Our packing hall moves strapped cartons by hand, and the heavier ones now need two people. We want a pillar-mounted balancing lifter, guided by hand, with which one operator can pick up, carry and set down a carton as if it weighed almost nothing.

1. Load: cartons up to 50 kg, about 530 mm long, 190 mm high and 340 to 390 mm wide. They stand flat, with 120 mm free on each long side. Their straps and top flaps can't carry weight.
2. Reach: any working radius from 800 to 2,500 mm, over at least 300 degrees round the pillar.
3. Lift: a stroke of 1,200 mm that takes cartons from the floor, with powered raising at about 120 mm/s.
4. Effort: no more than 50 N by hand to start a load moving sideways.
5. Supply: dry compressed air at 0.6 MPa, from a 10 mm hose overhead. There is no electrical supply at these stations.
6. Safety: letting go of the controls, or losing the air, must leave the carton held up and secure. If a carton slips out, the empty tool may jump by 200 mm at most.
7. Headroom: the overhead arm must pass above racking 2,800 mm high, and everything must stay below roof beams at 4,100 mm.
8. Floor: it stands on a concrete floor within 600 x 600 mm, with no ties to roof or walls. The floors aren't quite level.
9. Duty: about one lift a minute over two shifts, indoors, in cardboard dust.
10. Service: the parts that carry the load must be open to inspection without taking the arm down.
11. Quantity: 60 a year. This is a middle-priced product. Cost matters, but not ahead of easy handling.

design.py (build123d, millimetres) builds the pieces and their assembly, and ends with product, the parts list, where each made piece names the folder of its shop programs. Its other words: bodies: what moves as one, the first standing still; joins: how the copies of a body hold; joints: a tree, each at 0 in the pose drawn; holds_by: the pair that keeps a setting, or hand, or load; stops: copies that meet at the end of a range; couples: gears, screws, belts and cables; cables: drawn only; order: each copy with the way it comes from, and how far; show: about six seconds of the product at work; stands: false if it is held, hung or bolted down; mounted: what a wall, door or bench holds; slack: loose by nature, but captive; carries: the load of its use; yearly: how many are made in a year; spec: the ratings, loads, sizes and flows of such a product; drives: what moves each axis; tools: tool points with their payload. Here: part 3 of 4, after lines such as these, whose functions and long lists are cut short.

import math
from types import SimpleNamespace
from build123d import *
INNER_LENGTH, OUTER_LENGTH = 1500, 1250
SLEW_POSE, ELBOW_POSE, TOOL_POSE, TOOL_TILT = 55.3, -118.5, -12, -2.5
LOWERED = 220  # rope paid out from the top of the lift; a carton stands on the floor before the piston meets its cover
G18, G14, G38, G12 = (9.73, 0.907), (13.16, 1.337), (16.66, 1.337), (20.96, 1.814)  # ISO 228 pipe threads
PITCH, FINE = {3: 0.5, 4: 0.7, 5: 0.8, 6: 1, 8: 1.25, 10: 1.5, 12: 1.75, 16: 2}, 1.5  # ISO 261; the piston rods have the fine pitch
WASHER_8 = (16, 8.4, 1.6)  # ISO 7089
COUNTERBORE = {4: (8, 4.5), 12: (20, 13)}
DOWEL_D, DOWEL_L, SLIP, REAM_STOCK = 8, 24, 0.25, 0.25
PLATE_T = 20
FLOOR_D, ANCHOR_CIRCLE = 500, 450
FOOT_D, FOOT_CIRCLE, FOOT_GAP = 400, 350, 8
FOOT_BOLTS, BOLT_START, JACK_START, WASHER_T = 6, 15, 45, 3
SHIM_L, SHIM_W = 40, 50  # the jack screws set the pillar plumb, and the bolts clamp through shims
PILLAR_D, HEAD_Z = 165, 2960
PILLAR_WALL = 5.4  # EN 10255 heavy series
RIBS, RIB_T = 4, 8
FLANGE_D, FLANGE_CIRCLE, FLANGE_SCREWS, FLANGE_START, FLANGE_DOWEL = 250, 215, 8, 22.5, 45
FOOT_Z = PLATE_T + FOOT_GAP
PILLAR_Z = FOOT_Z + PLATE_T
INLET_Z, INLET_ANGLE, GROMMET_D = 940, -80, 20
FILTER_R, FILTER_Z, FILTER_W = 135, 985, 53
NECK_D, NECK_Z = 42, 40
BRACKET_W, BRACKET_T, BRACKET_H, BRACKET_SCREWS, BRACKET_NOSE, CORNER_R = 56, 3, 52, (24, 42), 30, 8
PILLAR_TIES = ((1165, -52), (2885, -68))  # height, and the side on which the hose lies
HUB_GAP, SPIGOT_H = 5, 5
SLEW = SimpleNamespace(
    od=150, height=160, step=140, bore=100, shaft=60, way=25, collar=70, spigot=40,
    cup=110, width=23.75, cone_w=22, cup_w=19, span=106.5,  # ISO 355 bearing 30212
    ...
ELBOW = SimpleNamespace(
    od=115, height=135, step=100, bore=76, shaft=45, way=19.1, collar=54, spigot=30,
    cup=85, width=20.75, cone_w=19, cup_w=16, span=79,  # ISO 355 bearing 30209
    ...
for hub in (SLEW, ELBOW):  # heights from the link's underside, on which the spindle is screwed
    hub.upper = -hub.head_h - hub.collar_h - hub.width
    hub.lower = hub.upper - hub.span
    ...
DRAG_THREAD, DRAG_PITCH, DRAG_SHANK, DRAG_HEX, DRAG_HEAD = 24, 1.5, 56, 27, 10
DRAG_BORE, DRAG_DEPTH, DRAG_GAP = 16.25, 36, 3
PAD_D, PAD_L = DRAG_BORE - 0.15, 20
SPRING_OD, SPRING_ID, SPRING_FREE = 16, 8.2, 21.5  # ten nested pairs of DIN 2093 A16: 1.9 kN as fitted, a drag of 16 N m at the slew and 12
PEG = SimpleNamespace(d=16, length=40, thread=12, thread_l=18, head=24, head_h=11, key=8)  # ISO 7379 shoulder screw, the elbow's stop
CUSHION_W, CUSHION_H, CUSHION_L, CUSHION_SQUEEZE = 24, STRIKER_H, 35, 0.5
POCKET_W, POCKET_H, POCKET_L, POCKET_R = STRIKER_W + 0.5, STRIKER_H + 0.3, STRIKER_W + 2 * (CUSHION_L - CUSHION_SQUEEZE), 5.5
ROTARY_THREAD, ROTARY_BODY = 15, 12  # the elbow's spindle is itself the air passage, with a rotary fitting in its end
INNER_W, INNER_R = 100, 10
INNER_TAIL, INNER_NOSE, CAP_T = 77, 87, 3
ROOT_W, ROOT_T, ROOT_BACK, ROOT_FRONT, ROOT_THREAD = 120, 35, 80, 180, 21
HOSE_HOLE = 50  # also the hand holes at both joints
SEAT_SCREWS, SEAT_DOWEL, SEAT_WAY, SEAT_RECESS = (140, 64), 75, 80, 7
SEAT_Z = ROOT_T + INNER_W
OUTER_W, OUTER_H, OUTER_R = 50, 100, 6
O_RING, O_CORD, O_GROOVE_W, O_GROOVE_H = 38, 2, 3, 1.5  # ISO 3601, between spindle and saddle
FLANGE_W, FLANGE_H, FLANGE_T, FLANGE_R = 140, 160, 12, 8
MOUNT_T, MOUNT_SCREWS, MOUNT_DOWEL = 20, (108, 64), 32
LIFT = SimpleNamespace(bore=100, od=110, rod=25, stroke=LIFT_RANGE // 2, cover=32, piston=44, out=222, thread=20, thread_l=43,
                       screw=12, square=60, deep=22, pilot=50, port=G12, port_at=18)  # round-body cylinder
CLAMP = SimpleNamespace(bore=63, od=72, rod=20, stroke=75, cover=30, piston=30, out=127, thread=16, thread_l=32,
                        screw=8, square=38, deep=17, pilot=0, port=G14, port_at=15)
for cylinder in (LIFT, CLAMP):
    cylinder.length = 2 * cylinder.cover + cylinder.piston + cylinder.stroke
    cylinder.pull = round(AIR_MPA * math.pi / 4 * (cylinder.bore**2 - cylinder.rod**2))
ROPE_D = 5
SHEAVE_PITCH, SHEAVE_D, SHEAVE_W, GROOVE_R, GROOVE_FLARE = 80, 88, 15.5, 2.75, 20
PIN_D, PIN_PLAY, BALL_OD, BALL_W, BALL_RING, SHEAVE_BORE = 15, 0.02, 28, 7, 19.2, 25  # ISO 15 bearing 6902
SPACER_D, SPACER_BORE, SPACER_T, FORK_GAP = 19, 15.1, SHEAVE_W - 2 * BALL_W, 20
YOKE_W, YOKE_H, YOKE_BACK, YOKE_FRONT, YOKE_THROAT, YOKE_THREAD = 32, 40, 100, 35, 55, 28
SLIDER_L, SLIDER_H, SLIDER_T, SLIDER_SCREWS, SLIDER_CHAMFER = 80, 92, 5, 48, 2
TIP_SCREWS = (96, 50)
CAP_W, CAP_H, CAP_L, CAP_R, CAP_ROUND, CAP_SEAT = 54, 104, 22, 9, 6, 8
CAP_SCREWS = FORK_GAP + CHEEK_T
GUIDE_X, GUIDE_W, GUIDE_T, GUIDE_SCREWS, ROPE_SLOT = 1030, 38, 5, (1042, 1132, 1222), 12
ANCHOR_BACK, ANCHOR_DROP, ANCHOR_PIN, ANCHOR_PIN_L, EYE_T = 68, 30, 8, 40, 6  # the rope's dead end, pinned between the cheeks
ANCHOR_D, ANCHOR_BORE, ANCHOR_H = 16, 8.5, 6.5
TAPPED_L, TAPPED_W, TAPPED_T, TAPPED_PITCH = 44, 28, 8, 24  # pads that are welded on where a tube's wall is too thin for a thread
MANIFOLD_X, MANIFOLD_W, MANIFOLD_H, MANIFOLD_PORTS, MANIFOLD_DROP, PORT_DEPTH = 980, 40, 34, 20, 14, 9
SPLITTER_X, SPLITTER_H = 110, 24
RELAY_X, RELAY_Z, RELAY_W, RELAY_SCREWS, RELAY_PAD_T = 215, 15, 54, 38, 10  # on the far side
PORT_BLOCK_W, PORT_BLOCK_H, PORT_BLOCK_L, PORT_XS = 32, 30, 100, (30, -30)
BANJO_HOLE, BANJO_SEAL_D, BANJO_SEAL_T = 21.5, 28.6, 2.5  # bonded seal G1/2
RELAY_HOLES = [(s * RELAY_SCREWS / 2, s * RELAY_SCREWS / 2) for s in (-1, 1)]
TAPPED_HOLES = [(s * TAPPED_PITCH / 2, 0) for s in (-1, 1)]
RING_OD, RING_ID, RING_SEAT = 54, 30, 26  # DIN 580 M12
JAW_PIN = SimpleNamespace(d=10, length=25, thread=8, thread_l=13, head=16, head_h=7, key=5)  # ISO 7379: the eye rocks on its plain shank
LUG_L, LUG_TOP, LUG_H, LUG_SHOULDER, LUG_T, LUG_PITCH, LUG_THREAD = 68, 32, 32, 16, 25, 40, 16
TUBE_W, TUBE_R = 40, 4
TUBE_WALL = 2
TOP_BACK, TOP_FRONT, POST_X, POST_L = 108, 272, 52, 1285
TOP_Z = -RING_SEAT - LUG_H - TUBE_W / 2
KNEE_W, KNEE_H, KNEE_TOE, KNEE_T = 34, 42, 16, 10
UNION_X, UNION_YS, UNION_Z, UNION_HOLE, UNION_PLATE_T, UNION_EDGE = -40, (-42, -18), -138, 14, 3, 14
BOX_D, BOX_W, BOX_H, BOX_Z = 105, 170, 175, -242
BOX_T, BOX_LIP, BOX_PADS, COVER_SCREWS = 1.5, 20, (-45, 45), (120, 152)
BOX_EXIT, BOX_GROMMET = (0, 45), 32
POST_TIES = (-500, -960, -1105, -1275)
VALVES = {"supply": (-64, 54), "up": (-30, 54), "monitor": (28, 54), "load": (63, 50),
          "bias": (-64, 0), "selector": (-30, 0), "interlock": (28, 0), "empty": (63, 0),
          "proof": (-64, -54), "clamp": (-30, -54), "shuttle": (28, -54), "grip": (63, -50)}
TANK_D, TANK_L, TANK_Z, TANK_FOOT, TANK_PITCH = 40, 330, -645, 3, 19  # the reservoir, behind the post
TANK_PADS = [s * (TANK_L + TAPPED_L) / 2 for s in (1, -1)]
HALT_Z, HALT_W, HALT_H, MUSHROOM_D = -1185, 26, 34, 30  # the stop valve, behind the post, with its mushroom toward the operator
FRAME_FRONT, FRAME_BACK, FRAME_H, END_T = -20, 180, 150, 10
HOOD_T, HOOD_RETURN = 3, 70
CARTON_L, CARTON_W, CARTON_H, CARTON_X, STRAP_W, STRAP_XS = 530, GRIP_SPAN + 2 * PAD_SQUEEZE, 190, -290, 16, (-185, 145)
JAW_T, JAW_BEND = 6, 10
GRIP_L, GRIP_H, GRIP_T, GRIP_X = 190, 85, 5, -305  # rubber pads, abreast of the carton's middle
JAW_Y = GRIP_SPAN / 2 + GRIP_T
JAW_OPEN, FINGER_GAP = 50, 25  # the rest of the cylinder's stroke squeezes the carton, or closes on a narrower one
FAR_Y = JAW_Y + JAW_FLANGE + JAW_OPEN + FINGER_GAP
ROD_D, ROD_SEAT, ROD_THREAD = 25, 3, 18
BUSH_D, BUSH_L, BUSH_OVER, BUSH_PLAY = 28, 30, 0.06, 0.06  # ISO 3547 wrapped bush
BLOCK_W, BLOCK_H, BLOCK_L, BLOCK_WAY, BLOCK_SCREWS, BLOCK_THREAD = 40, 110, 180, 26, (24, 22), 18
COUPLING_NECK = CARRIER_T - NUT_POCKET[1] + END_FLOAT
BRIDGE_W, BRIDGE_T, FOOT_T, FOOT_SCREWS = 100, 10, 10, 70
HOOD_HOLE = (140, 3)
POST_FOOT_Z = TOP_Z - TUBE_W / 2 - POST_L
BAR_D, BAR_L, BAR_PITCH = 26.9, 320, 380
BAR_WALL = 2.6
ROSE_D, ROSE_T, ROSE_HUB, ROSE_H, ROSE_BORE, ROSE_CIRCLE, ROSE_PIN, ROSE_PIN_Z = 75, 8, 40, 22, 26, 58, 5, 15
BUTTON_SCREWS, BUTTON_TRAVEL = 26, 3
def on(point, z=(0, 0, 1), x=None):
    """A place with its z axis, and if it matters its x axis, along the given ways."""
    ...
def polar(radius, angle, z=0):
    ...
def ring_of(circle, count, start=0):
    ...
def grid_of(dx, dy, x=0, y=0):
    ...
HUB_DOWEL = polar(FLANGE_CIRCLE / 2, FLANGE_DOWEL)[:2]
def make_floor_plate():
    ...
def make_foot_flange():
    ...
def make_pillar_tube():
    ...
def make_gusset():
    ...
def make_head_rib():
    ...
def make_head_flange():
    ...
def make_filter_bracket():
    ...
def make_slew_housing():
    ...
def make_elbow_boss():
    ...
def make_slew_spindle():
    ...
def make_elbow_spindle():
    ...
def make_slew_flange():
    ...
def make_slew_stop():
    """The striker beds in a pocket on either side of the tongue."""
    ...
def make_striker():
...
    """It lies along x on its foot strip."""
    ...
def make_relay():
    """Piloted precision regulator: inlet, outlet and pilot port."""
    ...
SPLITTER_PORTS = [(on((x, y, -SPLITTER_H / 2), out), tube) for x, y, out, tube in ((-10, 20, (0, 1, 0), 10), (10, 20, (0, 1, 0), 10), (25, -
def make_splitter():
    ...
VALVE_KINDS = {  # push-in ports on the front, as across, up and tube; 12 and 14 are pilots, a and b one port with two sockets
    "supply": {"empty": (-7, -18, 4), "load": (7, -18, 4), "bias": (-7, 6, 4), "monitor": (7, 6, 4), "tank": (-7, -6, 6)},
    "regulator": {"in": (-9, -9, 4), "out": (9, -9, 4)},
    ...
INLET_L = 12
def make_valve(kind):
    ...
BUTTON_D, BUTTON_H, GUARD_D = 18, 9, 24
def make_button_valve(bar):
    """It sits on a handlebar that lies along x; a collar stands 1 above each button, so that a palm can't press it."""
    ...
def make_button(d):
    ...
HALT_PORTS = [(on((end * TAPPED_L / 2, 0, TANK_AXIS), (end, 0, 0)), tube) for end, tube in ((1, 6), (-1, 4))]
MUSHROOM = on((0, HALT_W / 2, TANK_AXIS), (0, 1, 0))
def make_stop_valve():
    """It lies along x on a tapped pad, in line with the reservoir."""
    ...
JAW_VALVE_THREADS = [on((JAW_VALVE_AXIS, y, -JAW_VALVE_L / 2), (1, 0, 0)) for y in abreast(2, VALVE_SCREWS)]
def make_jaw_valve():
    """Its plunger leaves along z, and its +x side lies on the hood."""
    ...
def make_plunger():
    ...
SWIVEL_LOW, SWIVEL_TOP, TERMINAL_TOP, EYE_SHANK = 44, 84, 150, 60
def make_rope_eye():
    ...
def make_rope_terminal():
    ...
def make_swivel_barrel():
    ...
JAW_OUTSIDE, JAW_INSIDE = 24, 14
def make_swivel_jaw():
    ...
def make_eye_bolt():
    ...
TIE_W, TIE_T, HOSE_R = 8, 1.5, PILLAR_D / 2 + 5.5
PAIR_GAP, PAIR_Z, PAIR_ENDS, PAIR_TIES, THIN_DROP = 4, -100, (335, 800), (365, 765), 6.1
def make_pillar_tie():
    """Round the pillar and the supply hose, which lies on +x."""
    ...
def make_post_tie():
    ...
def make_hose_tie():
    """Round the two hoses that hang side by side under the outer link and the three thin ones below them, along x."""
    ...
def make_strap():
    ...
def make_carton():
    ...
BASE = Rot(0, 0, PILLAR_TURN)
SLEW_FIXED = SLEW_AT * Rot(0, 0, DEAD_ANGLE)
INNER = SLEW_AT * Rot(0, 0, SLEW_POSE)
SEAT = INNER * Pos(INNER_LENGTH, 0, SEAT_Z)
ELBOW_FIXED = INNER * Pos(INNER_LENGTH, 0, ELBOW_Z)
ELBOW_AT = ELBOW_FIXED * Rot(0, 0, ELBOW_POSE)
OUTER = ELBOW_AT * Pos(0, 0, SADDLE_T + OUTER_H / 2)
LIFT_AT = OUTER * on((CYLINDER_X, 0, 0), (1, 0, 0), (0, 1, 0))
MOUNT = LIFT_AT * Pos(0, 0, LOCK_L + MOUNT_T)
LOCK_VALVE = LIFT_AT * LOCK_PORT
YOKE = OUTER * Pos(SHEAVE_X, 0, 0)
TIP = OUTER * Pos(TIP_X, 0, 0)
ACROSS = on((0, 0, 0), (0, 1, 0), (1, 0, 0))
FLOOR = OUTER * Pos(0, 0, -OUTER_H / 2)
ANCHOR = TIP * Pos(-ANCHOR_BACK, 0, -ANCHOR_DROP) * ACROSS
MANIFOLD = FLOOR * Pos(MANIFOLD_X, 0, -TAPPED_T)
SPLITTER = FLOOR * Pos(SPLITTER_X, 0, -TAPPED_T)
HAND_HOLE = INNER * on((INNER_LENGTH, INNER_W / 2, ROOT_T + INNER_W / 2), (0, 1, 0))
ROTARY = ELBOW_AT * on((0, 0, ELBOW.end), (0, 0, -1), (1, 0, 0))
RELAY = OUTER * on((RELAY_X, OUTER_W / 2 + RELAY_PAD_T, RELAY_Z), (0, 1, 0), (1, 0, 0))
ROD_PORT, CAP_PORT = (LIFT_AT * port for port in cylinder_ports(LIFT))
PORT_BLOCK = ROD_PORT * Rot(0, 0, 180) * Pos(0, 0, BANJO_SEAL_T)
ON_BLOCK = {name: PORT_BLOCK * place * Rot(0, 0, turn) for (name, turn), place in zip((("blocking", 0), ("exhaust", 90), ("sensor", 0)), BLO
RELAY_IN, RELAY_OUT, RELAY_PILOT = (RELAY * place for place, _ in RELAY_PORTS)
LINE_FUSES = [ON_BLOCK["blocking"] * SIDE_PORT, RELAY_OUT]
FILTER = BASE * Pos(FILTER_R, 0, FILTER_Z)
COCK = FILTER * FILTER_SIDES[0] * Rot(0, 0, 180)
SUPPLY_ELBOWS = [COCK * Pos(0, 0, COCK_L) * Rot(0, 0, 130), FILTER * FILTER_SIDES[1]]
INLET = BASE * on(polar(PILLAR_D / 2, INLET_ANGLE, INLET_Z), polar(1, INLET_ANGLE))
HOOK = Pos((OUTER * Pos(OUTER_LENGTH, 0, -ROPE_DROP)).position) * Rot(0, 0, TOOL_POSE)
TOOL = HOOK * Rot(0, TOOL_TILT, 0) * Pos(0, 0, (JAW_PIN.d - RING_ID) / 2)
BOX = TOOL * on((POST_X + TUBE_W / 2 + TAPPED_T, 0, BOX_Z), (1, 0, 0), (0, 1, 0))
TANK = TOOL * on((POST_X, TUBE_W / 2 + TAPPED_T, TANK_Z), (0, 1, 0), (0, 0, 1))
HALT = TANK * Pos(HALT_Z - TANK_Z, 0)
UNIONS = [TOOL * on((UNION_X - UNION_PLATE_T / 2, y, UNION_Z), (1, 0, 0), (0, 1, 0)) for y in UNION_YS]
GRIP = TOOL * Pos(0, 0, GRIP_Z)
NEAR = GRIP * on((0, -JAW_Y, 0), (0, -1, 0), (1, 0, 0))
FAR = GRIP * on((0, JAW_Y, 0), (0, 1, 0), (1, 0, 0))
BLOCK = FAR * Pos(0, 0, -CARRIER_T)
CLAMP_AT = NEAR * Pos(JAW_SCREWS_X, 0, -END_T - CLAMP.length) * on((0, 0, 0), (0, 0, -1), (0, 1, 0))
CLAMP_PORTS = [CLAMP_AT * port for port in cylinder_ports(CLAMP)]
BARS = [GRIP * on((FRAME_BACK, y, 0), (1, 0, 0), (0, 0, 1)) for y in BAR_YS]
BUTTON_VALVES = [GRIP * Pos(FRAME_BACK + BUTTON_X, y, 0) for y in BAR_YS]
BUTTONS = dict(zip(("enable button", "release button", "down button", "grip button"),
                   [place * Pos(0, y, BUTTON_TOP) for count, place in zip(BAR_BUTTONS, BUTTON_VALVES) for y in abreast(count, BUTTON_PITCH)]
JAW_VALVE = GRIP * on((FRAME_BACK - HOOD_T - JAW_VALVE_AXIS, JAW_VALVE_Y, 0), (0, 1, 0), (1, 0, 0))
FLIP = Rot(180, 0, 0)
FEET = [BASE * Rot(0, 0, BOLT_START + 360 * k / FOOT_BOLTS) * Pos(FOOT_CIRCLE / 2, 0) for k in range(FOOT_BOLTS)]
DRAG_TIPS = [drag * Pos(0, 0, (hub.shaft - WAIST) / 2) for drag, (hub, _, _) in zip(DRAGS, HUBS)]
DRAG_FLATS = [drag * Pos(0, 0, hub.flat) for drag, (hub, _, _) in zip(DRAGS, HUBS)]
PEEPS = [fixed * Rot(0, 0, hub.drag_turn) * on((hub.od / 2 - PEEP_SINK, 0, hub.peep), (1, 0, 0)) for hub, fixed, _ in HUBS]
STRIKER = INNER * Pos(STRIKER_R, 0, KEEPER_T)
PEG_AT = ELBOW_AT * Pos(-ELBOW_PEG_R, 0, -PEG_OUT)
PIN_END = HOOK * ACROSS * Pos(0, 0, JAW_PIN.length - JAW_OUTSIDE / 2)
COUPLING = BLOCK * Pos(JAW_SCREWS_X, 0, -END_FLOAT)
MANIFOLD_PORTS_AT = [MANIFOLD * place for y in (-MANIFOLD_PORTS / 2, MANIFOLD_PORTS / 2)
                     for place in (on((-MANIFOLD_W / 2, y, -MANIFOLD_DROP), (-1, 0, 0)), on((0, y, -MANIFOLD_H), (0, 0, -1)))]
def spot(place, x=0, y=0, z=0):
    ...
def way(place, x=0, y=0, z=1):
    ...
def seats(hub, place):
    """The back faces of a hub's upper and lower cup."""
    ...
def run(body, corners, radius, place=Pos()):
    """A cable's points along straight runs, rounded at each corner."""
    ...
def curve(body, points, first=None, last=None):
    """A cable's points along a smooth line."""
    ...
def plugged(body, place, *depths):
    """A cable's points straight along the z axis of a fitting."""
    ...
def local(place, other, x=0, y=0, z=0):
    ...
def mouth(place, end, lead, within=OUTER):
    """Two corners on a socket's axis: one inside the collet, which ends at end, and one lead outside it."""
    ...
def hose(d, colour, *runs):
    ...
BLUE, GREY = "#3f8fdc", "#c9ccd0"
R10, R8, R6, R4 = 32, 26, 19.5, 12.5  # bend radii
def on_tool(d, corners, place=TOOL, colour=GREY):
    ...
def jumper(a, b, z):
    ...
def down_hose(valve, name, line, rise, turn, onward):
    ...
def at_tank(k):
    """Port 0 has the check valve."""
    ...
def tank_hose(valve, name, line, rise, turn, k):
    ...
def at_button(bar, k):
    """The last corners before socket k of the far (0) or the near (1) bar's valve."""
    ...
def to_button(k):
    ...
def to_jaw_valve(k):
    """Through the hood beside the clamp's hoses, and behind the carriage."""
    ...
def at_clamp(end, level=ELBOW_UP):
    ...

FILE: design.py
def to_clamp(end):
    """Through the hood, behind the carriage and between the guide rods."""
    (x, y), level, turn, last = HOOD_HOLE, (-14, -6)[end], (-75, -105)[end], at_clamp(end)
    y += 3.2 * (1 - 2 * end)
    return [(x, y, FRAME_H / 2 + 55), (x, y, level), (x, turn, level), (last[0], turn, last[2]), last]


def wrap(body, place, angles):
    return [[body, spot(place, *polar(SHEAVE_PITCH / 2, a)[:1], 0, polar(SHEAVE_PITCH / 2, a)[1]), way(place, math.sin(math.radians(a)), 0, -math.cos(math.radians(a)))] for a in angles]


def on_pillar(angle, z, radius=HOSE_R):
    return polar(radius, angle, z)


def coil_line(side, inside=0):
    """One tube of the coiled hose, side gaps from the middle of the 8 mm pair and so far inside it; the turns lie closer toward the bottom, under their own weight."""
    def at(place, *point):
        return Vector(spot(place, *point))
    top, bottom, gap = at(OUTER, *COIL_TOP), at(TOOL, *COIL_BOTTOM), side * COIL_GAP
    first, last, steps = SLEW_POSE + ELBOW_POSE + COIL_ENDS[0], TOOL_POSE + COIL_ENDS[1] + 360 * COIL_TURNS, 6 * COIL_TURNS
    turns = [top + (bottom - top) * (t + COIL_SAG * t * (1 - t)) + Vector(polar(COIL_R - inside, first + (last - first) * t, gap)) for t in (k / steps for k in range(steps + 1))]
    lead_in = [at(OUTER * Pos(COIL_IN[0]), 1.2 * inside, -1.3 * gap, -0.3 * gap), at(OUTER * Pos(COIL_IN[1]), 1.2 * inside - 0.3 * gap, -1.2 * gap, 0.7 * gap)]
    return lead_in + turns + [at(TOOL * Pos(COIL_OUT), -0.1 * gap, 1.5 * inside - 0.5 * gap, 1.3 * gap)]


def hung(d, points):
    """A tube of the coil: its upper half goes with the link, its lower with the tool."""
    return hose(d, "#f7e42a", [["outer link" if k < len(points) / 2 else "tool", *rest] for k, (_, *rest) in enumerate(points)])


def coil(passage):
    """From a passage of the manifold to its bulkhead union."""
    head, tail = MANIFOLD_PORTS_AT[2 * passage + 1] * Pos(0, 0, fitting_length(8)), UNIONS[passage] * on((0, 0, -UNION_HALF), (0, 0, -1))
    line = [spot(head, z=4)] + coil_line(1 - 2 * passage) + [spot(tail, z=4)]
    return hung(8, plugged("", head, -10, -3) + curve("", line, way(head), way(tail, z=-1)) + plugged("", tail, -3, -10))


def signal_tube(k, first, valve, onward):
    """A thin tube from the cylinder's valves along the link's far side, through the ties and the coil to a port on the back of the box."""
    y, z = COIL_GAP * (k - 1), -42 + 5 * k
    along = run("", first + [(60, 29, z), (218 + 12 * k, 29, z), (256 + 12 * k, 27, PAIR_Z - 9)] + [(x, y, PAIR_Z - THIN_DROP) for x in sorted(PAIR_ENDS + PAIR_TIES)], R4, OUTER)
    back = back_of(valve)
    line = [along[-1][1]] + [spot(OUTER, a, b + 5 * k, c) for a, b, c in SIGNAL_IN] + coil_line(*THIN_SIDES[k]) + [spot(TOOL, *c) for c in onward] + [spot(back, z=4)]
    return hung(4, along + curve("", line, way(OUTER, 1, 0, 0), way(back, z=-1))[1:] + plugged("", back, -3, -8))


COIL_R, COIL_TURNS, COIL_GAP, COIL_SAG, THIN_SIDES = 33, 21, 4.2, 0.25, ((-2.5, 0), (-3, 3.8), (-3.55, 0))
COIL_TOP, COIL_BOTTOM, COIL_ENDS = (966, 0, -285), (-175, 66, -108), (215, 240)
COIL_IN, COIL_OUT = ((978, 4, -185), (952, 17, -250)), (-135, -8, -132)
SIGNAL_IN = [(900, 8, -92), (950, 19, -98), (974, 19, -135)]
TO_MONITOR = [(-90, 6, -140), (-40, 26, -134), (15, 28, -152)]
TO_INTERLOCK = [(-90, 14, -143), (-40, 33, -138), (10, 35, -160), (36, 33, -200)]
TO_SHUTTLE = [(-90, 10, -148), (-40, 28, -144), (5, 29, -168), (28, 30, -220), (38, 29, -268)]
DROP = [on_pillar(-53, 3500, 274), on_pillar(-63, 3260, 222), on_pillar(-68, 3030, 178), on_pillar(-68, 2965, 145), on_pillar(-68, 2926, 108)]
DOWN_PILLAR = [on_pillar(PILLAR_TIES[1][1], PILLAR_TIES[1][0] + TIE_W / 2), on_pillar(-69, 2840, 89), on_pillar(-72, 2700, 91), on_pillar(-79, 2280, 92),
               on_pillar(-81, 1610, 92), on_pillar(-68, 1300, 92), on_pillar(PILLAR_TIES[0][1], PILLAR_TIES[0][0] + TIE_W / 2)]
SUPPLY_LOOP = [(92, -15, 1110), (105, 30, 1060), (120, 72, 995), (140, 85, 915), (158, 55, 832), (160, -5, 770), (135, -70, 755), (100, -115, 790), (75, -126, 858), (82, -107, 930)]
MAIN_LOOP = [(140, 42, 900), (150, 10, 835), (132, -45, 802), (88, -90, 812), (44, -130, 858), (27, -136, 915)]
MOUTHS = [place * on((ELBOW_OUT, 0, ELBOW_UP), (1, 0, 0)) for place in SUPPLY_ELBOWS]
SLEW_WAY = ROOT_T + INNER_W / 2
MANIFOLD_MOUTH = MANIFOLD_X - MANIFOLD_W / 2 - fitting_length(8)
RELAY_Y = OUTER_W / 2 + RELAY_PAD_T + RELAY_W / 2
UNDER = -OUTER_H / 2 - TAPPED_T - SPLITTER_H / 2
PORT_Z = -OUTER_H / 2 - TAPPED_T - MANIFOLD_DROP


def in_splitter(k, z=0):
    return local(OUTER, SPLITTER * SPLITTER_PORTS[k][0], z=z)


def at_side_pilot(name, lead):
    return mouth(ON_BLOCK[name] * SIDE_PILOT, PORT_VALVE_OUT, lead)


def at_pilot(name, side):
    return mouth(ON_BLOCK[name] * Pos(side * PILOT_PITCH / 2, 0, PORT_VALVE_L), COLLET, 14)


def at_sensor(k, lead):
    return mouth(ON_BLOCK["sensor"] * SENSOR_PORTS[k][0], PORT_VALVE_OUT, lead)


def at_lock(k, lead):
    return mouth(LOCK_VALVE * LOCK_VALVE_PORTS[k][0], PORT_VALVE_OUT, lead)


def at_fuse(k):
    return mouth(LINE_FUSES[k], fitting_length(10) + FUSE_BODY, 40)


def on_link(d, radius, corners):
    return hose(d, BLUE, run("outer link", corners, radius, OUTER))


def to_manifold(side):
    y = side * MANIFOLD_PORTS / 2
    return [(x, side * PAIR_GAP, PAIR_Z) for x in sorted(PAIR_ENDS + PAIR_TIES)] + [(MANIFOLD_MOUTH - 45, y, PORT_Z), (MANIFOLD_MOUTH + 10, y, PORT_Z)]


def back_of(valve):
    """The mouth of the port that a valve puts through the back of the box."""
    return BOX * on((*VALVES[valve], BOX_T - INLET_L), (0, 0, -1))


def to_box(passage, valve):
    union, back = UNIONS[passage], back_of(valve)
    return hose(8, "#7db8ea", run("tool", [spot(union, z=UNION_HALF - 10), spot(union, z=UNION_HALF + 14), spot(back, z=16), spot(back, z=-9)], R8))


# Air: one rail, 0.6 MPa from the works' main, shut off and vented by the red cock and set at the filter-regulator; there is no electric part.
#   Main, 10 mm: cock, filter-regulator, pillar, slew spindle, inner link, rotary fitting, elbow spindle, saddle, splitter, check valve, relay (piloted precision regulator).
#   Coil: supply (8 mm) to the box's distributor, pilot line (8 mm) to the relay, and three signals (4 mm): go and lower up, set-down back. None is open to the cylinder.
#   Balance: the selector puts the empty regulator (3, 0.11 MPa) or the load regulator (1) on the pilot line. That is set for the carton: 0.16 MPa for 18 kg, 0.245 for 50,
#     and its knob is stopped at 0.25. No pressure is stored, so a snag or the top stop can't raise it. The pilot rises through a throttle in 1.5 s, and falls freely.
#   Buttons: reservoir, stop valve (it latches), enable button on the far bar. This feeds the near bar's three, so both hands are on the bars.
#   Go: enable, jaw valve, monitor (it passes while the main is over 0.4 MPa). It opens the blocking valve between relay and cylinder, and 0.5 s later the lock valve frees
#     the rod lock with the main (6 mm from the splitter). Tool and load then float. Without it, the air shut in the cylinder holds them up and the lock's spring holds them down;
#     so nothing moves when the enable button is let go, the stop is struck, the supply or go tube breaks, or the air is lost or turned on.
#   Grip and up: the clamp valve shuts the jaws (A) through its throttle. Once A has 0.4 MPa, the proof valve passes the button's signal; this sets the selector to load,
#     and while it lasts the up valve takes the pilot from the bias relay, 0.015 MPa (55 N) higher. The load rises at 120 mm/s.
#   Down (shuttle x): the lower signal shuts the blocking valve and opens the exhaust valve, and 50 kg sink through its throttle at 200 mm/s; the lock lets the rod out.
#     At 0.12 MPa the carton stands, and the load sensor's set-down signal shuts the exhaust valve again. This button has no way to the clamp valve.
#   Release (shuttle y): it lowers likewise, and only its own signal passes the interlock at set-down; this opens the jaws (B) and sets the selector to empty.
#   Clamp: check valve, reservoir, grip regulator (locked at 0.45 MPa), clamp valve, and a check valve in the cylinder's port that only B opens. At the proof's 0.4 MPa the
#     pads hold 1000 N (friction 0.6), and the lift can put 570 on them. After the main is lost, the reservoir still lets the load be lowered and released.
#   Lost load, or jaws that shut on a carton too narrow for them: the carrier trips the jaw valve, which vents go, and the lock grips the rod within 0.2 s.
#     Until then the tool rises, against the breather's throttle, by about 50 with 18 kg and 140 with 50 kg; with the enable button up it doesn't rise.
#   Fuses: excess-flow valves at the relay's outlet and the blocking valve shut at 500 mm/s, and open again through their bleed.
#     They bound the fall if the relay's hose or the pilot line bursts while the load floats; letting go of the enable button ends it.
# The overhead hose hangs slack in the slew's dead sector; in the last 10 degrees at each end the link's side leans on it, by 40 at most. It is drawn at rest
CABLES = [
    {"d": ROPE_D, "finish": "zinc steel", "through":
        [["outer link", spot(ANCHOR, 15 - EYE_SHANK), way(OUTER, -1, 0, 0)]] + wrap("piston", YOKE, (270, 225, 180, 135, 90))
        + wrap("outer link", TIP, (90, 45, 0)) + [["rope end", spot(HOOK, z=TERMINAL_TOP - 15), [0, 0, -1]]]},
    hose(10, BLUE, curve("pillar", DROP + DOWN_PILLAR[:1], last=(0, 0, -1)),
         curve("pillar", DOWN_PILLAR + [spot(BASE, *c) for c in SUPPLY_LOOP] + [spot(MOUTHS[0], z=4)], (0, 0, -1), way(MOUTHS[0], z=-1))[1:], plugged("pillar", MOUTHS[0], -3, -10)),
    hose(10, BLUE, plugged("pillar", MOUTHS[1], -10, -3),
         curve("pillar", [spot(MOUTHS[1], z=4)] + [spot(BASE, *c) for c in MAIN_LOOP] + [spot(INLET, z=5)], way(MOUTHS[1]), way(INLET, z=-1)),
         run("pillar", [spot(INLET, z=-15), (0, 0, INLET_Z), (0, 0, HEAD_Z - 300)], R10),
         run("inner link", [(0, 0, 0), (0, 0, SLEW_WAY), (INNER_LENGTH, 0, SLEW_WAY), mouth(ROTARY, fitting_length(10) + ROTARY_BODY, 0, INNER)[0]], R10, INNER)),
    on_link(10, R10, [*mouth(ELBOW_AT * SADDLE_PORT * on((0, 0, ELBOW_UP), (1, 0, 0)), ELBOW_OUT, 12), in_splitter(0, 45), in_splitter(0)]),
    on_link(10, R10, [in_splitter(1), in_splitter(1, RELAY_Y - 18), (RELAY_X, RELAY_Y, UNDER - 14), local(OUTER, RELAY_IN, z=CHECK_BODY + 12)]),
    on_link(10, R10, at_fuse(1) + at_fuse(0)[::-1]),
    on_link(6, R6, [in_splitter(3), in_splitter(3, 44), (-45, -62, UNDER), (-95, -60, -88), *at_lock(2, 26)[::-1]]),
    on_link(8, 150, [in_splitter(2), in_splitter(2, 40)] + to_manifold(-1)),
    on_link(8, R8, mouth(RELAY_PILOT * on((0, 0, ELBOW_UP), (1, 0, 0)), ELBOW_OUT, 66) + to_manifold(1)),
    on_link(4, R4, at_lock(0, 40) + at_side_pilot("blocking", 70)[::-1]), on_link(4, R4, at_pilot("blocking", -1) + at_pilot("exhaust", 1)[::-1]),
    on_link(4, R4, at_pilot("exhaust", -1) + at_sensor(2, 96)[::-1]), on_link(4, R4, at_sensor(1, 42) + at_side_pilot("exhaust", 0)[:1]),
    coil(0), coil(1), to_box(0, "supply"), to_box(1, "up"),
    signal_tube(0, at_lock(1, 52) + [(-125, 78, -24), (-60, 76, -20)], "monitor", TO_MONITOR),
    signal_tube(1, at_sensor(0, 30) + [(-270, 62, -12), (-200, 76, -14), (-60, 76, -14)], "interlock", TO_INTERLOCK),
    signal_tube(2, at_pilot("blocking", 1) + [(-170, 122, 20), (-60, 88, -13)], "shuttle", TO_SHUTTLE),
    jumper(("supply", "empty"), ("empty", "in"), 80), jumper(("supply", "load"), ("load", "in"), 89),
    jumper(("supply", "bias"), ("bias", "in"), 82), jumper(("supply", "monitor"), ("monitor", "pilot"), 79),
    jumper(("empty", "out"), ("selector", "3"), 97), jumper(("load", "out"), ("selector", "1"), 76),
    jumper(("selector", "2a"), ("up", "3"), 98), jumper(("selector", "2b"), ("bias", "signal"), 57), jumper(("bias", "out"), ("up", "1"), 63),
    tank_hose("supply", "tank", "fill", 73, 55, 0), tank_hose("grip", "in", "draw", 88, -5, 1), jumper(("grip", "out"), ("clamp", "P"), 98),
    on_tool(6, [at_tank(2)[0], local(TOOL, HALT * HALT_PORTS[0][0])]),
    on_tool(4, mouth(HALT * HALT_PORTS[1][0], COLLET, 70, GRIP) + [(125, 100, FRAME_H / 2 + 35), (FRAME_BACK + 10, BAR_YS[0] + 6, FRAME_H / 2 + 19)] + at_button(0, 2), GRIP),
    on_tool(4, at_button(0, 0)[::-1] + [(FRAME_BACK + 4, y, FRAME_H / 2 + 2) for y in (BAR_YS[0] - 30, BAR_YS[1] + 45)] + at_button(1, 3), GRIP),
    on_tool(4, at_button(0, 1)[::-1] + [(FRAME_BACK + 10, BAR_YS[0] - 4, FRAME_H / 2 + 13), (122, 45, FRAME_H / 2 + 26)] + to_jaw_valve(1), GRIP),
    down_hose("monitor", "in", "enable", 64, -45, to_jaw_valve(0)),
    down_hose("clamp", "14a", "grip", 54, -57, to_button(2)), jumper(("clamp", "14b"), ("proof", "in"), 98), jumper(("clamp", "Ab"), ("proof", "pilot"), 62),
    jumper(("proof", "out"), ("up", "14a"), 69), jumper(("up", "14b"), ("selector", "14"), 62),
    down_hose("shuttle", "x", "down", 96, -15, to_button(1)), down_hose("shuttle", "ya", "release", 96, 60, to_button(0)), jumper(("shuttle", "yb"), ("interlock", "in"), 98),
    jumper(("interlock", "out"), ("clamp", "12a"), 63), jumper(("clamp", "12b"), ("selector", "12"), 84),
    down_hose("clamp", "Aa", "A", 80, -70, to_clamp(0)), down_hose("clamp", "B", "B", 98, 45, to_clamp(1)),
    on_tool(6, [at_clamp(1, BRANCH_UP), at_clamp(0, BRANCH_UP)], GRIP)]

if __name__ == "__main__":
    screw = {name: make_screw(name) for name in SCREWS}
    gusset, head_rib, link_cap, dowel, anchor = make_gusset(), make_head_rib(), make_link_cap(), make_dowel(DOWEL_D, DOWEL_L), make_floor_anchor()
    washer_16, nut_16, nyloc_8 = spacer(30, 17, WASHER_T), make_nut(16, 24, 14.8), make_nut(8, 13, 6.8, 2.4)
    shim_pack, tapped_pad, anchor_spacer = make_shim_pack(), make_tapped_pad(), make_anchor_spacer()
    slew_cup, slew_cone, elbow_cup, elbow_cone = make_cup(SLEW), make_cone(SLEW), make_cup(ELBOW), make_cone(ELBOW)
    drag_pad, drag_spring, drag_screw, drag_nut = make_drag_pad(), make_drag_spring(), make_drag_screw(), make_nut(DRAG_THREAD, 36, 12)
    cushion, port_valve, sheave, sheave_spacer, slider, cheek = make_slew_cushion(), make_port_valve(), make_sheave(), make_sheave_spacer(), make_slider(), make_tip_cheek()
    inner_ring, outer_ring = spacer(BALL_RING, PIN_D, BALL_W), spacer(BALL_OD, BALL_RING + 0.1, BALL_W)
    elbow_10, clamp_fitting = make_elbow_fitting(G38, 19, 10), make_elbow_fitting(G14, 17, 6, (ELBOW_UP, BRANCH_UP))
    fitting_8, fitting_6, line_fuse = make_fitting(G18, 8), make_fitting(G18, 6), make_fitting(G14, 10, FUSE_BODY)
    washer_8, bonded_seal, link_plug = spacer(*WASHER_8), spacer(BANJO_SEAL_D, BANJO_HOLE, BANJO_SEAL_T), make_plug(HOSE_HOLE + 8, 4)
    pillar_tie, post_tie, hose_tie, union, union_nut = make_pillar_tie(), make_post_tie(), make_hose_tie(), make_union(), make_nut(UNION_HOLE, 17, 4)
    valve = {kind: make_valve(kind) for kind in VALVE_KINDS}
    valve_at = {name: BOX * Pos(x, y, BOX_T) for name, (x, y) in VALVES.items()}
    tube_plug, bar_plug, clinch_4, clinch_6 = make_plug(TUBE_W, TUBE_WALL, TUBE_R), make_plug(BAR_D, BAR_WALL), make_clinch_nut(4, 7.9, 2), make_clinch_nut(6, 11, 4)
    guide_rod, bush, jaw, jaw_pad = make_guide_rod(), spacer(BUSH_D + BUSH_OVER, ROD_D + BUSH_PLAY, BUSH_L), make_jaw(), make_jaw_pad()
    rose, handlebar, rose_pin, button, strap = make_handle_flange(), make_handlebar(), make_dowel(ROSE_PIN, ROSE_HUB), make_button(BUTTON_D), make_strap()
    anchors = [BASE * Pos(x, y) for x, y in ring_of(ANCHOR_CIRCLE, FOOT_BOLTS, JACK_START)]
    ribs = [BASE * Rot(0, 0, 360 * k / RIBS) * Pos(PILLAR_D / 2, 0) for k in range(RIBS)]
    sheaves = [YOKE * ACROSS, TIP * ACROSS]
    races = [place * Pos(0, 0, z) for place in sheaves for z in (-SHEAVE_W / 2, SHEAVE_W / 2 - BALL_W)]
    sides = [ACROSS, ACROSS * FLIP]
    assembly = Compound(children=[
        BASE * make_floor_plate(),  # Floor plate-1
        *[place * anchor for place in anchors],  # Floor anchor
        *[place * Pos(0, 0, PLATE_T) * washer_16 for place in anchors],  # Anchor washer
        *[place * Pos(0, 0, PLATE_T + WASHER_T) * nut_16 for place in anchors],  # Anchor nut
        BASE * Pos(0, 0, FOOT_Z) * make_foot_flange(),  # Foot flange-1
        *[place * Pos(0, 0, PLATE_T) * shim_pack for place in FEET],  # Shim pack
        *[place * Pos(0, 0, PILLAR_Z) * washer_16 for place in FEET],  # Foot washer
        *[place * Pos(0, 0, PILLAR_Z + WASHER_T) * screw["Foot bolt"] for place in FEET],  # Foot bolt
        *[BASE * Pos(x, y, PLATE_T + 50) * screw["Jack screw"] for x, y in ring_of(FOOT_CIRCLE, FOOT_BOLTS, JACK_START)],  # Jack screw
        BASE * Pos(0, 0, PILLAR_Z) * make_pillar_tube(),  # Pillar tube-1
        *[place * Pos(0, RIB_T / 2, PILLAR_Z) * Rot(90, 0, 0) * gusset for place in ribs],  # Gusset
        *[place * Pos(0, -RIB_T / 2, HEAD_Z) * Rot(-90, 0, 0) * head_rib for place in ribs],  # Head rib
        BASE * Pos(0, 0, HEAD_Z) * make_head_flange(),  # Head flange-1
        INLET * make_grommet(GROMMET_D, 13, PILLAR_WALL),  # Pillar grommet-1
        BASE * Pos(PILLAR_D / 2, 0, FILTER_Z + NECK_Z) * make_filter_bracket(),  # Filter bracket-1
        *[BASE * on((PILLAR_D / 2 + BRACKET_T, 0, FILTER_Z + NECK_Z + z), (1, 0, 0)) * screw["Bracket screw"] for z in BRACKET_SCREWS],  # Bracket screw
        FILTER * make_filter(),  # Filter regulator-1
        FILTER * make_filter_knob(),  # Regulator bonnet-1
        FILTER * Pos(0, 0, NECK_Z + BRACKET_T) * make_nut(NECK_D, 48, 8),  # Panel nut-1
        FILTER * FILTER_FRONT * make_gauge(),  # Gauge-1
        COCK * make_cock(),  # Air cock-1
        COCK * make_cock_handle(),  # Cock handle-1
        *[place * elbow_10 for place in SUPPLY_ELBOWS],  # Supply elbow
        *[Rot(0, 0, angle) * Pos(0, 0, z) * pillar_tie for z, angle in PILLAR_TIES],  # Pillar tie

        SLEW_FIXED * Rot(0, 0, SLEW.drag_turn) * make_slew_housing(),  # Slew housing-1
        BASE * Pos(0, 0, HEAD_Z + PLATE_T) * make_slew_flange(),  # Slew flange-1
        SLEW_FIXED * Pos(0, 0, -HUB_GAP - PLATE_T) * make_slew_stop(),  # Slew stop-1
        *[BASE * Pos(x, y, HEAD_Z) * FLIP * screw["Hub screw"] for x, y in ring_of(FLANGE_CIRCLE, FLANGE_SCREWS, FLANGE_START)],  # Hub screw
        BASE * Pos(*HUB_DOWEL, HEAD_Z + PLATE_T - DOWEL_L / 2) * dowel,  # Dowel-1
        *[place * slew_cup for place in seats(SLEW, SLEW_FIXED)],  # Slew cup
        *[place * slew_cone for place in seats(SLEW, INNER)],  # Slew cone
        SLEW_FIXED * Pos(0, 0, SLEW.upper) * make_upper_shield(SLEW),  # Slew upper shield-1
        INNER * Pos(0, 0, SLEW.back) * make_lower_shield(SLEW),  # Slew lower shield-1
        SLEW_FIXED * Pos(0, 0, SLEW.seal_floor) * make_seal(SLEW),  # Slew seal-1
        INNER * make_slew_spindle(),  # Slew spindle-1
        *[INNER * Pos(x, y, -SLEW.head_h) * FLIP * screw["Slew spindle screw"] for x, y in ring_of(SLEW.circle, SLEW.screws, SLEW.start)],  # Slew spindle screw
        INNER * Pos(0, 0, SLEW.washer_z) * make_tab_washer(SLEW),  # Slew tab washer-1
        INNER * Pos(0, 0, SLEW.washer_z - SLEW.nut_h) * make_locknut(SLEW),  # Slew locknut-1
        *[place * drag_pad for place in DRAG_TIPS],  # Drag pad
        *[place * Pos(0, 0, PAD_L) * drag_spring for place in DRAG_TIPS],  # Drag spring
        *[place * Pos(0, 0, DRAG_GAP + DRAG_SHANK) * drag_screw for place in DRAG_TIPS],  # Drag screw
        *[place * drag_nut for place in DRAG_FLATS],  # Drag nut
        *[place * screw["Peephole plug"] for place in PEEPS],  # Peephole plug
        STRIKER * make_striker(),  # Striker-1
        *[STRIKER * Pos(0, s * (POCKET_L - CUSHION_L + CUSHION_SQUEEZE) / 2) * cushion for s in (-1, 1)],  # Slew cushion
        INNER * make_striker_keeper(),  # Striker keeper-1
        *[INNER * Pos(x, y) * FLIP * screw["Keeper screw"] for x, y in KEEPER_HOLES],  # Keeper screw
        PEG_AT * FLIP * make_shoulder_screw(PEG),  # Stop peg-1
        PEG_AT * make_stop_buffer(),  # Stop buffer-1

        INNER * make_root_plate(),  # Root plate-1
        INNER * Pos(0, 0, ROOT_T + INNER_W / 2) * make_inner_link(),  # Inner link-1
        *[INNER * on((x, 0, ROOT_T + INNER_W / 2), (s, 0, 0), (0, 1, 0)) * link_cap for x, s in ((-INNER_TAIL, -1), (INNER_LENGTH + INNER_NOSE, 1))],  # Link cap
        *[place * link_plug for place in (INNER * Pos(0, 0, SEAT_Z), HAND_HOLE)],  # Link plug
        SEAT * make_elbow_seat(),  # Elbow seat-1
        SEAT * Pos(SEAT_DOWEL, 0, PLATE_T - DOWEL_L / 2) * dowel,  # Dowel-2
        SEAT * Pos(0, 0, PLATE_T) * make_elbow_flange(),  # Elbow flange-1
        *[SEAT * Pos(x, y, 2 * PLATE_T - COUNTERBORE[12][1]) * screw["Seat screw"] for x, y in grid_of(*SEAT_SCREWS)],  # Seat screw
        ELBOW_FIXED * Rot(0, 0, ELBOW.drag_turn) * make_elbow_boss(),  # Elbow boss-1
        ELBOW_FIXED * Pos(0, 0, -HUB_GAP - PLATE_T) * make_elbow_stop(),  # Elbow stop-1
        *[place * elbow_cup for place in seats(ELBOW, ELBOW_FIXED)],  # Elbow cup
        *[place * elbow_cone for place in seats(ELBOW, ELBOW_AT)],  # Elbow cone
        ELBOW_FIXED * Pos(0, 0, ELBOW.upper) * make_upper_shield(ELBOW),  # Elbow upper shield-1
        ELBOW_AT * Pos(0, 0, ELBOW.back) * make_lower_shield(ELBOW),  # Elbow lower shield-1
        ELBOW_FIXED * Pos(0, 0, ELBOW.seal_floor) * make_seal(ELBOW),  # Elbow seal-1
        ELBOW_AT * make_elbow_spindle(),  # Elbow spindle-1
        *[ELBOW_AT * Pos(x, y, -ELBOW.head_h) * FLIP * screw["Elbow spindle screw"] for x, y in ring_of(ELBOW.circle, ELBOW.screws, ELBOW.start)],  # Elbow spindle screw
        ELBOW_AT * Pos(0, 0, ELBOW.washer_z) * make_tab_washer(ELBOW),  # Elbow tab washer-1
        ELBOW_AT * Pos(0, 0, ELBOW.washer_z - ELBOW.nut_h) * make_locknut(ELBOW),  # Elbow locknut-1
        ROTARY * make_fitting(G12, 10, ROTARY_BODY),  # Rotary fitting-1
        ELBOW_AT * Pos(0, 0, O_GROOVE_H / 2) * make_o_ring(),  # Spindle O-ring-1

        OUTER * make_outer_link(),  # Outer link-1
        ELBOW_AT * make_saddle(),  # Saddle-1
        MOUNT * make_link_flange(),  # Link flange-1
        RELAY * Pos(0, 0, -RELAY_PAD_T) * make_relay_pad(),  # Relay pad-1
        *[place * tapped_pad for place in (MANIFOLD, SPLITTER, *[BOX * Pos(0, y, -TAPPED_T) * Rot(0, 0, 90) for y in BOX_PADS])],  # Tapped pad
        *[place * Pos(0, 0, -TAPPED_T) * tapped_pad for place in (*[TANK * Pos(x, 0) for x in TANK_PADS], HALT)],  # Tapped pad
        ELBOW_AT * SADDLE_PORT * make_elbow_fitting(G14, 17, 10),  # Saddle elbow-1
        MOUNT * Pos(0, 0, -MOUNT_T) * make_cylinder_mount(),  # Cylinder mount-1
        *[MOUNT * Pos(x, y, -DOWEL_L + 10) * dowel for x, y in MOUNT_DOWELS],  # Dowel
        *[MOUNT * Pos(x, y, FLANGE_T) * screw["Mount screw"] for x, y in MOUNT_HOLES],  # Mount screw
        LIFT_AT * make_rod_lock(),  # Rod lock-1
        LOCK_VALVE * make_lock_valve(),  # Lock valve-1
        LIFT_AT * make_barrel(LIFT),  # Lift cylinder-1
        *[MOUNT * Pos(x, y, -COUNTERBORE[12][1]) * screw["Cylinder screw"] for x, y in grid_of(LIFT.square, LIFT.square)],  # Cylinder screw
        PORT_BLOCK * make_port_block(),  # Port block-1
        *[PORT_BLOCK * Pos(0, 0, z) * bonded_seal for z in (-BANJO_SEAL_T, PORT_BLOCK_H)],  # Bonded seal
        ROD_PORT * Pos(0, 0, BANJO_GRIP) * make_banjo_bolt(),  # Banjo bolt-1
        ON_BLOCK["blocking"] * port_valve,  # Blocking valve-1
        ON_BLOCK["exhaust"] * port_valve,  # Exhaust valve-1
        ON_BLOCK["exhaust"] * SIDE_PORT * make_silencer(*EXHAUST),  # Exhaust throttle-1
        ON_BLOCK["sensor"] * make_load_sensor(),  # Load sensor-1
        *[place * line_fuse for place in LINE_FUSES],  # Line fuse
        CAP_PORT * make_silencer(*BREATHER),  # Silencer-1
        LIFT_AT * Pos(0, 0, LIFT.out + LOWERED / 2) * make_piston_rod(LIFT),  # Lift rod-1
        YOKE * on((-YOKE_BACK, 0, 0), (-1, 0, 0), (0, 0, 1)) * make_nut(LIFT.thread, 30, 10),  # Yoke nut-1
        YOKE * make_yoke(),  # Yoke-1
        YOKE * ACROSS * make_yoke_pin(),  # Yoke pin-1
        *[YOKE * side * Pos(0, 0, YOKE_W / 2) * slider for side in sides],  # Slider
        *[YOKE * side * Pos(s * SLIDER_SCREWS / 2, 0, YOKE_W / 2 + SLIDER_T - 0.5) * screw["Slider screw"] for side in sides for s in (-1, 1)],  # Slider screw
        *[place * sheave for place in sheaves],  # Sheave
        *[place * inner_ring for place in races],  # Sheave inner ring
        *[place * outer_ring for place in races],  # Sheave outer ring
        *[place * Pos(0, 0, z) * sheave_spacer for place in sheaves for z in (-SHEAVE_W / 2 - SPACER_T, -SPACER_T / 2, SHEAVE_W / 2)],  # Sheave spacer
        TIP * ACROSS * make_tip_pin(),  # Tip pin-1
        *[TIP * side * Pos(0, 0, FORK_GAP / 2) * cheek for side in sides],  # Tip cheek
        *[TIP * side * Pos(x, y, OUTER_W / 2) * screw["Cheek screw"] for side in sides for x, y in grid_of(*TIP_SCREWS)],  # Cheek screw
        OUTER * on((LINK_END, 0, 0), (1, 0, 0), (0, 1, 0)) * make_tip_cap(),  # Tip cap-1
        *[OUTER * on((LINK_END + CAP_SEAT, s * CAP_SCREWS / 2, 0), (1, 0, 0)) * screw["Cap screw"] for s in (-1, 1)],  # Cap screw
        ANCHOR * Pos(0, 0, -ANCHOR_PIN_L / 2) * make_dowel(ANCHOR_PIN, ANCHOR_PIN_L),  # Anchor pin-1
        *[ANCHOR * Pos(0, 0, z) * anchor_spacer for z in (-EYE_T / 2 - ANCHOR_H, EYE_T / 2)],  # Anchor spacer
        ANCHOR * make_rope_eye(),  # Rope eye-1
        FLOOR * Pos(0, 0, -GUIDE_T) * make_rope_guide(),  # Rope guide-1
        *[FLOOR * Pos(x, 0, -GUIDE_T) * FLIP * screw["Guide screw"] for x in GUIDE_SCREWS],  # Guide screw
        MANIFOLD * make_coil_manifold(),  # Coil manifold-1
        *[MANIFOLD * Pos(x, y, -MANIFOLD_H) * FLIP * screw["Manifold screw"] for x, y in TAPPED_HOLES],  # Manifold screw
        *[place * fitting_8 for place in MANIFOLD_PORTS_AT],  # Pilot fitting
        SPLITTER * make_splitter(),  # Splitter-1
        *[SPLITTER * Pos(x, y, -SPLITTER_H) * FLIP * screw["Splitter screw"] for x, y in TAPPED_HOLES],  # Splitter screw
        RELAY * make_relay(),  # Relay-1
        *[RELAY * Pos(x, y, RELAY_W) * screw["Relay screw"] for x, y in RELAY_HOLES],  # Relay screw
        RELAY_IN * make_fitting(G14, 10, CHECK_BODY),  # Relay check valve-1
        RELAY_PILOT * make_elbow_fitting(G18, 14, 8),  # Pilot throttle-1
        *[OUTER * Pos(x, 0, PAIR_Z) * hose_tie for x in PAIR_TIES],  # Hose tie

        HOOK * make_rope_terminal(),  # Rope terminal-1
        HOOK * Pos(0, 0, SWIVEL_TOP) * make_nut(10, 16, 5),  # Terminal nut-1
        HOOK * make_swivel_barrel(),  # Swivel barrel-1
        HOOK * make_swivel_jaw(),  # Swivel jaw-1
        HOOK * ACROSS * FLIP * Pos(0, 0, JAW_OUTSIDE / 2) * make_shoulder_screw(JAW_PIN),  # Swivel pin-1
        PIN_END * washer_8,  # Pin washer-1
        PIN_END * Pos(0, 0, WASHER_8[2]) * nyloc_8,  # Locking nut-1
        TOOL * make_eye_bolt(),  # Eye bolt-1
        TOOL * Pos(0, 0, -RING_SEAT - LUG_H) * make_eye_lug(),  # Eye lug-1
        *[TOOL * Pos(x, 0, TOP_Z + TUBE_W / 2 - TUBE_WALL) * FLIP * screw["Lug screw"] for x in LUG_PLACES[:2]],  # Lug screw
        TOOL * Pos(0, 0, TOP_Z) * make_top_member(),  # Top member-1
        *[TOOL * on((x, 0, TOP_Z), (s, 0, 0), (0, 1, 0)) * tube_plug for x, s in ((-TOP_FRONT, -1), (TOP_BACK, 1))],  # Tube plug
        TOOL * on((POST_X, 0, POST_FOOT_Z), (1, 0, 0), (0, 0, 1)) * make_post(),  # Post-1
        TOOL * Pos(POST_X + TUBE_W / 2, -KNEE_T / 2, TOP_Z - TUBE_W / 2) * Rot(-90, 0, 0) * make_knee(),  # Knee-1
        TOOL * Pos(POST_X, 0, POST_FOOT_Z - FOOT_T) * make_post_foot(),  # Post foot-1
        *[TOOL * Pos(x, y, POST_FOOT_Z) * screw["Post screw"] for x, y in POST_HOLES],  # Post screw
        TOOL * on((UNION_X - UNION_PLATE_T / 2, 0, TOP_Z - TUBE_W / 2), (1, 0, 0), (0, 1, 0)) * make_union_plate(),  # Union plate-1
        *[place * union for place in UNIONS],  # Bulkhead union
        *[place * Pos(0, 0, UNION_PLATE_T) * union_nut for place in UNIONS],  # Union nut
        *[TOOL * Pos(POST_X, 0, z) * post_tie for z in POST_TIES],  # Post tie
        BOX * make_valve_box(),  # Valve box-1
        *[BOX * Pos(x, y, BOX_T) * screw["Box screw"] for x, y in BOX_HOLES],  # Box screw
        *[BOX * Pos(x, y, BOX_D - 2 * BOX_T) * FLIP * clinch_4 for x, y in grid_of(*COVER_SCREWS)],  # Cover nut
        BOX * on((BOX_EXIT[0], -BOX_H / 2, BOX_EXIT[1]), (0, -1, 0)) * make_grommet(BOX_GROMMET, 25, BOX_T),  # Box grommet-1
        valve_at["supply"] * valve["supply"],  # Distributor-1
        *[valve_at[name] * valve["regulator"] for name in ("load", "empty")],  # Setting regulator
        valve_at["grip"] * valve["grip"],  # Grip regulator-1
        valve_at["selector"] * valve["selector"],  # Selector valve-1
        valve_at["bias"] * valve["bias"],  # Bias relay-1
        valve_at["up"] * valve["up"],  # Up valve-1
        valve_at["clamp"] * valve["clamp"],  # Clamp valve-1
        valve_at["proof"] * valve["proof"],  # Proof valve-1
        valve_at["monitor"] * valve["monitor"],  # Supply monitor-1
        valve_at["shuttle"] * valve["shuttle"],  # Shuttle valve-1
        valve_at["interlock"] * valve["interlock"],  # Interlock valve-1
        *[BOX * Pos(x, y) * FLIP * screw["Valve screw"] for x, y in VALVE_HOLES],  # Valve screw
        BOX * make_box_cover(),  # Box cover-1
        *[BOX * Pos(x, y, BOX_D) * screw["Cover screw"] for x, y in grid_of(*COVER_SCREWS)],  # Cover screw
        TANK * make_reservoir(),  # Reservoir-1
        *[TANK * Pos(x, y, TANK_FOOT) * screw["Reservoir screw"] for x, y in TANK_HOLES],  # Reservoir screw
        TANK * TANK_PORTS[0] * make_fitting(G18, 6, CHECK_BODY),  # Check valve-1
        *[TANK * place * fitting_6 for place in TANK_PORTS[1:]],  # Reservoir fitting
        HALT * make_stop_valve(),  # Stop valve-1
        HALT * MUSHROOM * make_button(MUSHROOM_D),  # Stop button-1
        *[HALT * Pos(x, y, HALT_H) * screw["Stop valve screw"] for x, y in TAPPED_HOLES],  # Stop valve screw

        GRIP * make_hood(),  # Hood-1
        NEAR * Pos(0, 0, -END_T) * make_near_plate(),  # Near plate-1
        FAR * Pos(0, 0, FAR_Y - JAW_Y) * make_far_plate(),  # Far plate-1
        GRIP * Pos(0, 0, FRAME_H / 2) * make_bridge(),  # Bridge-1
        GRIP * Pos(*HOOD_HOLE, FRAME_H / 2) * make_grommet(GROMMET_D, 14, HOOD_T),  # Hood grommet-1
        JAW_VALVE * make_jaw_valve(),  # Jaw valve-1
        JAW_VALVE * make_plunger(),  # Plunger-1
        *[JAW_VALVE * place * Pos(0, 0, HOOD_T) * screw["Jaw valve screw"] for place in JAW_VALVE_THREADS],  # Jaw valve screw
        *[NEAR * Pos(x, y, ROD_SEAT - END_T) * FLIP * guide_rod for x, y in RODS],  # Guide rod
        *[NEAR * Pos(x, y) * screw["Rod screw"] for x, y in RODS],  # Rod screw
        CLAMP_AT * make_barrel(CLAMP),  # Clamp cylinder-1
        *[NEAR * Pos(x, y) * screw["Clamp cylinder screw"] for x, y in CLAMP_HOLES],  # Clamp cylinder screw
        CLAMP_PORTS[0] * clamp_fitting,  # Grip check valve-1
        CLAMP_PORTS[1] * clamp_fitting,  # Clamp fitting-1
        CLAMP_AT * Pos(0, 0, CLAMP.out + CLAMP.stroke - JAW_OPEN) * make_piston_rod(CLAMP),  # Clamp rod-1
        COUPLING * Pos(0, 0, COUPLING_NECK) * make_rod_coupling(),  # Rod coupling-1
        COUPLING * FLIP * washer_16,  # Clamp washer-1
        COUPLING * FLIP * Pos(0, 0, WASHER_T) * make_nut(CLAMP.thread, 24, 8),  # Clamp nut-1
        BLOCK * make_jaw_carrier(),  # Jaw carrier-1
        BLOCK * make_carriage(),  # Carriage-1
        *[FAR * Pos(x, y) * screw["Carriage screw"] for x, y in BLOCK_HOLES],  # Carriage screw
        *[BLOCK * Pos(x, y, z) * bush for x, y in RODS for z in (-BUSH_L, -BLOCK_L)],  # Guide bush
        *[place * jaw for place in (NEAR, FAR)],  # Jaw
        *[place * Pos(GRIP_X, 0, -GRIP_T) * jaw_pad for place in (NEAR, FAR)],  # Jaw pad
        *[place * Pos(x, y, JAW_T) * washer_8 for place in (NEAR, FAR) for x, y in JAW_HOLES],  # Jaw washer
        *[NEAR * Pos(x, y, JAW_T + WASHER_8[2]) * screw["Jaw screw"] for x, y in JAW_HOLES],  # Jaw screw
        *[FAR * Pos(x, y, JAW_T + WASHER_8[2]) * screw["Carrier screw"] for x, y in JAW_HOLES],  # Carrier screw
        *[GRIP * on((FRAME_BACK - HOOD_T, y, z), (-1, 0, 0)) * clinch_6 for y, z in ROSE_HOLES],  # Handle nut

        *[place * rose for place in BARS],  # Handle flange
        *[GRIP * on((FRAME_BACK + ROSE_T, y, z), (1, 0, 0)) * screw["Handle screw"] for y, z in ROSE_HOLES],  # Handle screw
        *[place * handlebar for place in BARS],  # Handlebar
        *[place * on((-ROSE_HUB / 2, 0, ROSE_PIN_Z), (1, 0, 0)) * rose_pin for place in BARS],  # Handle pin
        *[place * Pos(0, 0, BAR_L) * bar_plug for place in BARS],  # Bar plug
        BUTTON_VALVES[0] * make_button_valve(0),  # Enable valve-1
        BUTTON_VALVES[1] * make_button_valve(1),  # Button valve-1
        *[place * Pos(x, 0, -BAR_D / 2) * FLIP * screw["Button valve screw"] for place in BUTTON_VALVES for x in abreast(2, BUTTON_SCREWS)],  # Button valve screw
        BUTTONS["enable button"] * button,  # Enable button-1
        *[BUTTONS[name] * button for name in ("grip button", "release button", "down button")],  # Button
        GRIP * Pos(CARTON_X, 0) * make_carton(),  # Carton-1
        *[GRIP * Pos(CARTON_X + x, 0) * strap for x in STRAP_XS],  # Strap
    ])


# ---------------------------------------------------------------- the product
YELLOW, WHITE, ZINC, BLACK, DARK = "#f5bc08 paint", "#f2f4f2 paint", "zinc steel", "black plastic", "blackened steel"
S235, S355, ALUMINIUM = "mild steel S235", "structural steel S355", "aluminium 6061-T6"
MADE = {
    (S235, YELLOW): ["Floor plate", "Foot flange", "Pillar tube", "Gusset", "Head rib", "Head flange", "Slew flange", "Root plate", "Link cap", "Elbow seat", "Elbow flange",
                     "Saddle", "Link flange", "Relay pad", "Tapped pad", "Eye lug", "Top member", "Post", "Knee", "Post foot", "Union plate", "Bridge", "Far plate"],
    (S355, YELLOW): ["Slew housing", "Slew stop", "Inner link", "Elbow boss", "Elbow stop", "Striker keeper", "Outer link", "Hood", "Near plate", "Jaw", "Handlebar"],
    (S355, "black paint"): ["Filter bracket"],
    (S235, ZINC): ["Handle flange"],
    (S355, ZINC): ["Yoke"],
    ("alloy steel 42CrMo4", DARK): ["Slew spindle", "Elbow spindle"],
    ("steel C45", "steel"): ["Yoke pin", "Tip pin"],
    ("steel C45", DARK): ["Sheave"],
    ("steel C45", YELLOW): ["Striker"],
    ("free-cutting steel 11SMnPb30", ZINC): ["Drag screw", "Sheave spacer", "Anchor spacer", "Rod coupling"],
    ("hardened shaft steel", "chrome"): ["Guide rod"],
    ("steel DC01", WHITE): ["Valve box", "Box cover"],
    (ALUMINIUM, YELLOW): ["Cylinder mount", "Coil manifold", "Carriage", "Jaw carrier"],
    (ALUMINIUM, "aluminium"): ["Tip cheek", "Port block"],
    ("acetal (POM)", "white plastic"): ["Slider", "Tip cap"],
    ("acetal (POM)", BLACK): ["Rope guide"],
    ("phenolic laminate", "#7a4a22 plastic"): ["Drag pad"],
    ("TPU", "#f5bc08 plastic"): ["Stop buffer", "Slew cushion"],
    ("rubber NR", "black rubber"): ["Jaw pad"]}
PIECES = {name: {"folder": name.lower().replace(" ", "_"), "material": material, "finish": finish} for (material, finish), names in MADE.items() for name in names}
PIECES.update({name: {"bought": size, "finish": ZINC if name in ("Jack screw", "Jaw screw", "Carrier screw", "Handle screw", "Cap screw", "Lug screw", "Cover screw", "Keeper screw") else DARK}
               for name, size in SCREWS.items()})
PIECES.update({name: {"bought": size} for name, size in {
    "Anchor washer": "ISO7089 M16", "Foot washer": "ISO7089 M16", "Anchor nut": "ISO4032 M16", "Dowel": f"ISO2338 {DOWEL_D}x{DOWEL_L}", "Drag nut": "ISO4035 M24x1.5",
    "Yoke nut": "ISO4035 M20x1.5", "Clamp nut": "ISO4035 M16x1.5", "Terminal nut": "ISO4035 M10", "Locking nut": "ISO7040 M8",
    "Clamp washer": "ISO7089 M16", "Jaw washer": "ISO7089 M8", "Pin washer": "ISO7089 M8", "Spindle O-ring": f"ORING {O_RING}x{O_CORD}",
    "Sheave inner ring": "BEARING 6902", "Sheave outer ring": "BEARING 6902", "Cover nut": "CLINCH M4", "Handle nut": "CLINCH M6", "Handle pin": f"ISO2338 {ROSE_PIN}x{ROSE_HUB}"}.items()})


def thread(size, place, start, end, male=False):
    return {"male": male, "d": size[0], "pitch": size[1], "from": spot(place, z=start), "to": spot(place, z=end)}


def male_stud(size):
    return thread(size, Pos(), 0, -stud_length(size), True)


def metric(d):
    return (d, PITCH[d])


def bought(name, what, finish, material, grams, *threads, **words):
    PIECES[name] = {"bought": what, "finish": finish, "material": material, "grams": grams, **({"threads": list(threads)} if threads else {}), **words}


bought("Floor anchor", "chemical anchor stud M16, its end above the floor", ZINC, "steel", 65, thread(metric(16), Pos(), ANCHOR_OUT, 0, True))
bought("Shim pack", f"slotted steel shims {SHIM_L} x {SHIM_W} for M16, packed to height", ZINC, "steel", 95)
for name, s, finish, grams in (("Stop peg", PEG, DARK, 110), ("Swivel pin", JAW_PIN, ZINC, 29)):
    bought(name, f"shoulder screw ISO 7379 {s.d} x {s.length}, M{s.thread}, class 12.9", finish, "alloy steel 42CrMo4", grams,
           thread(metric(s.thread), Pos(0, 0, -s.length), 0, -s.thread_l, True))
bought("Anchor pin", f"hardened dowel pin ISO 8734 {ANCHOR_PIN} x {ANCHOR_PIN_L}", "steel", "bearing steel 100Cr6", 16)
bought("Drag spring", f"disc spring stack DIN 2093 A16, ten nested pairs, free length {SPRING_FREE}", DARK, "spring steel", 21)
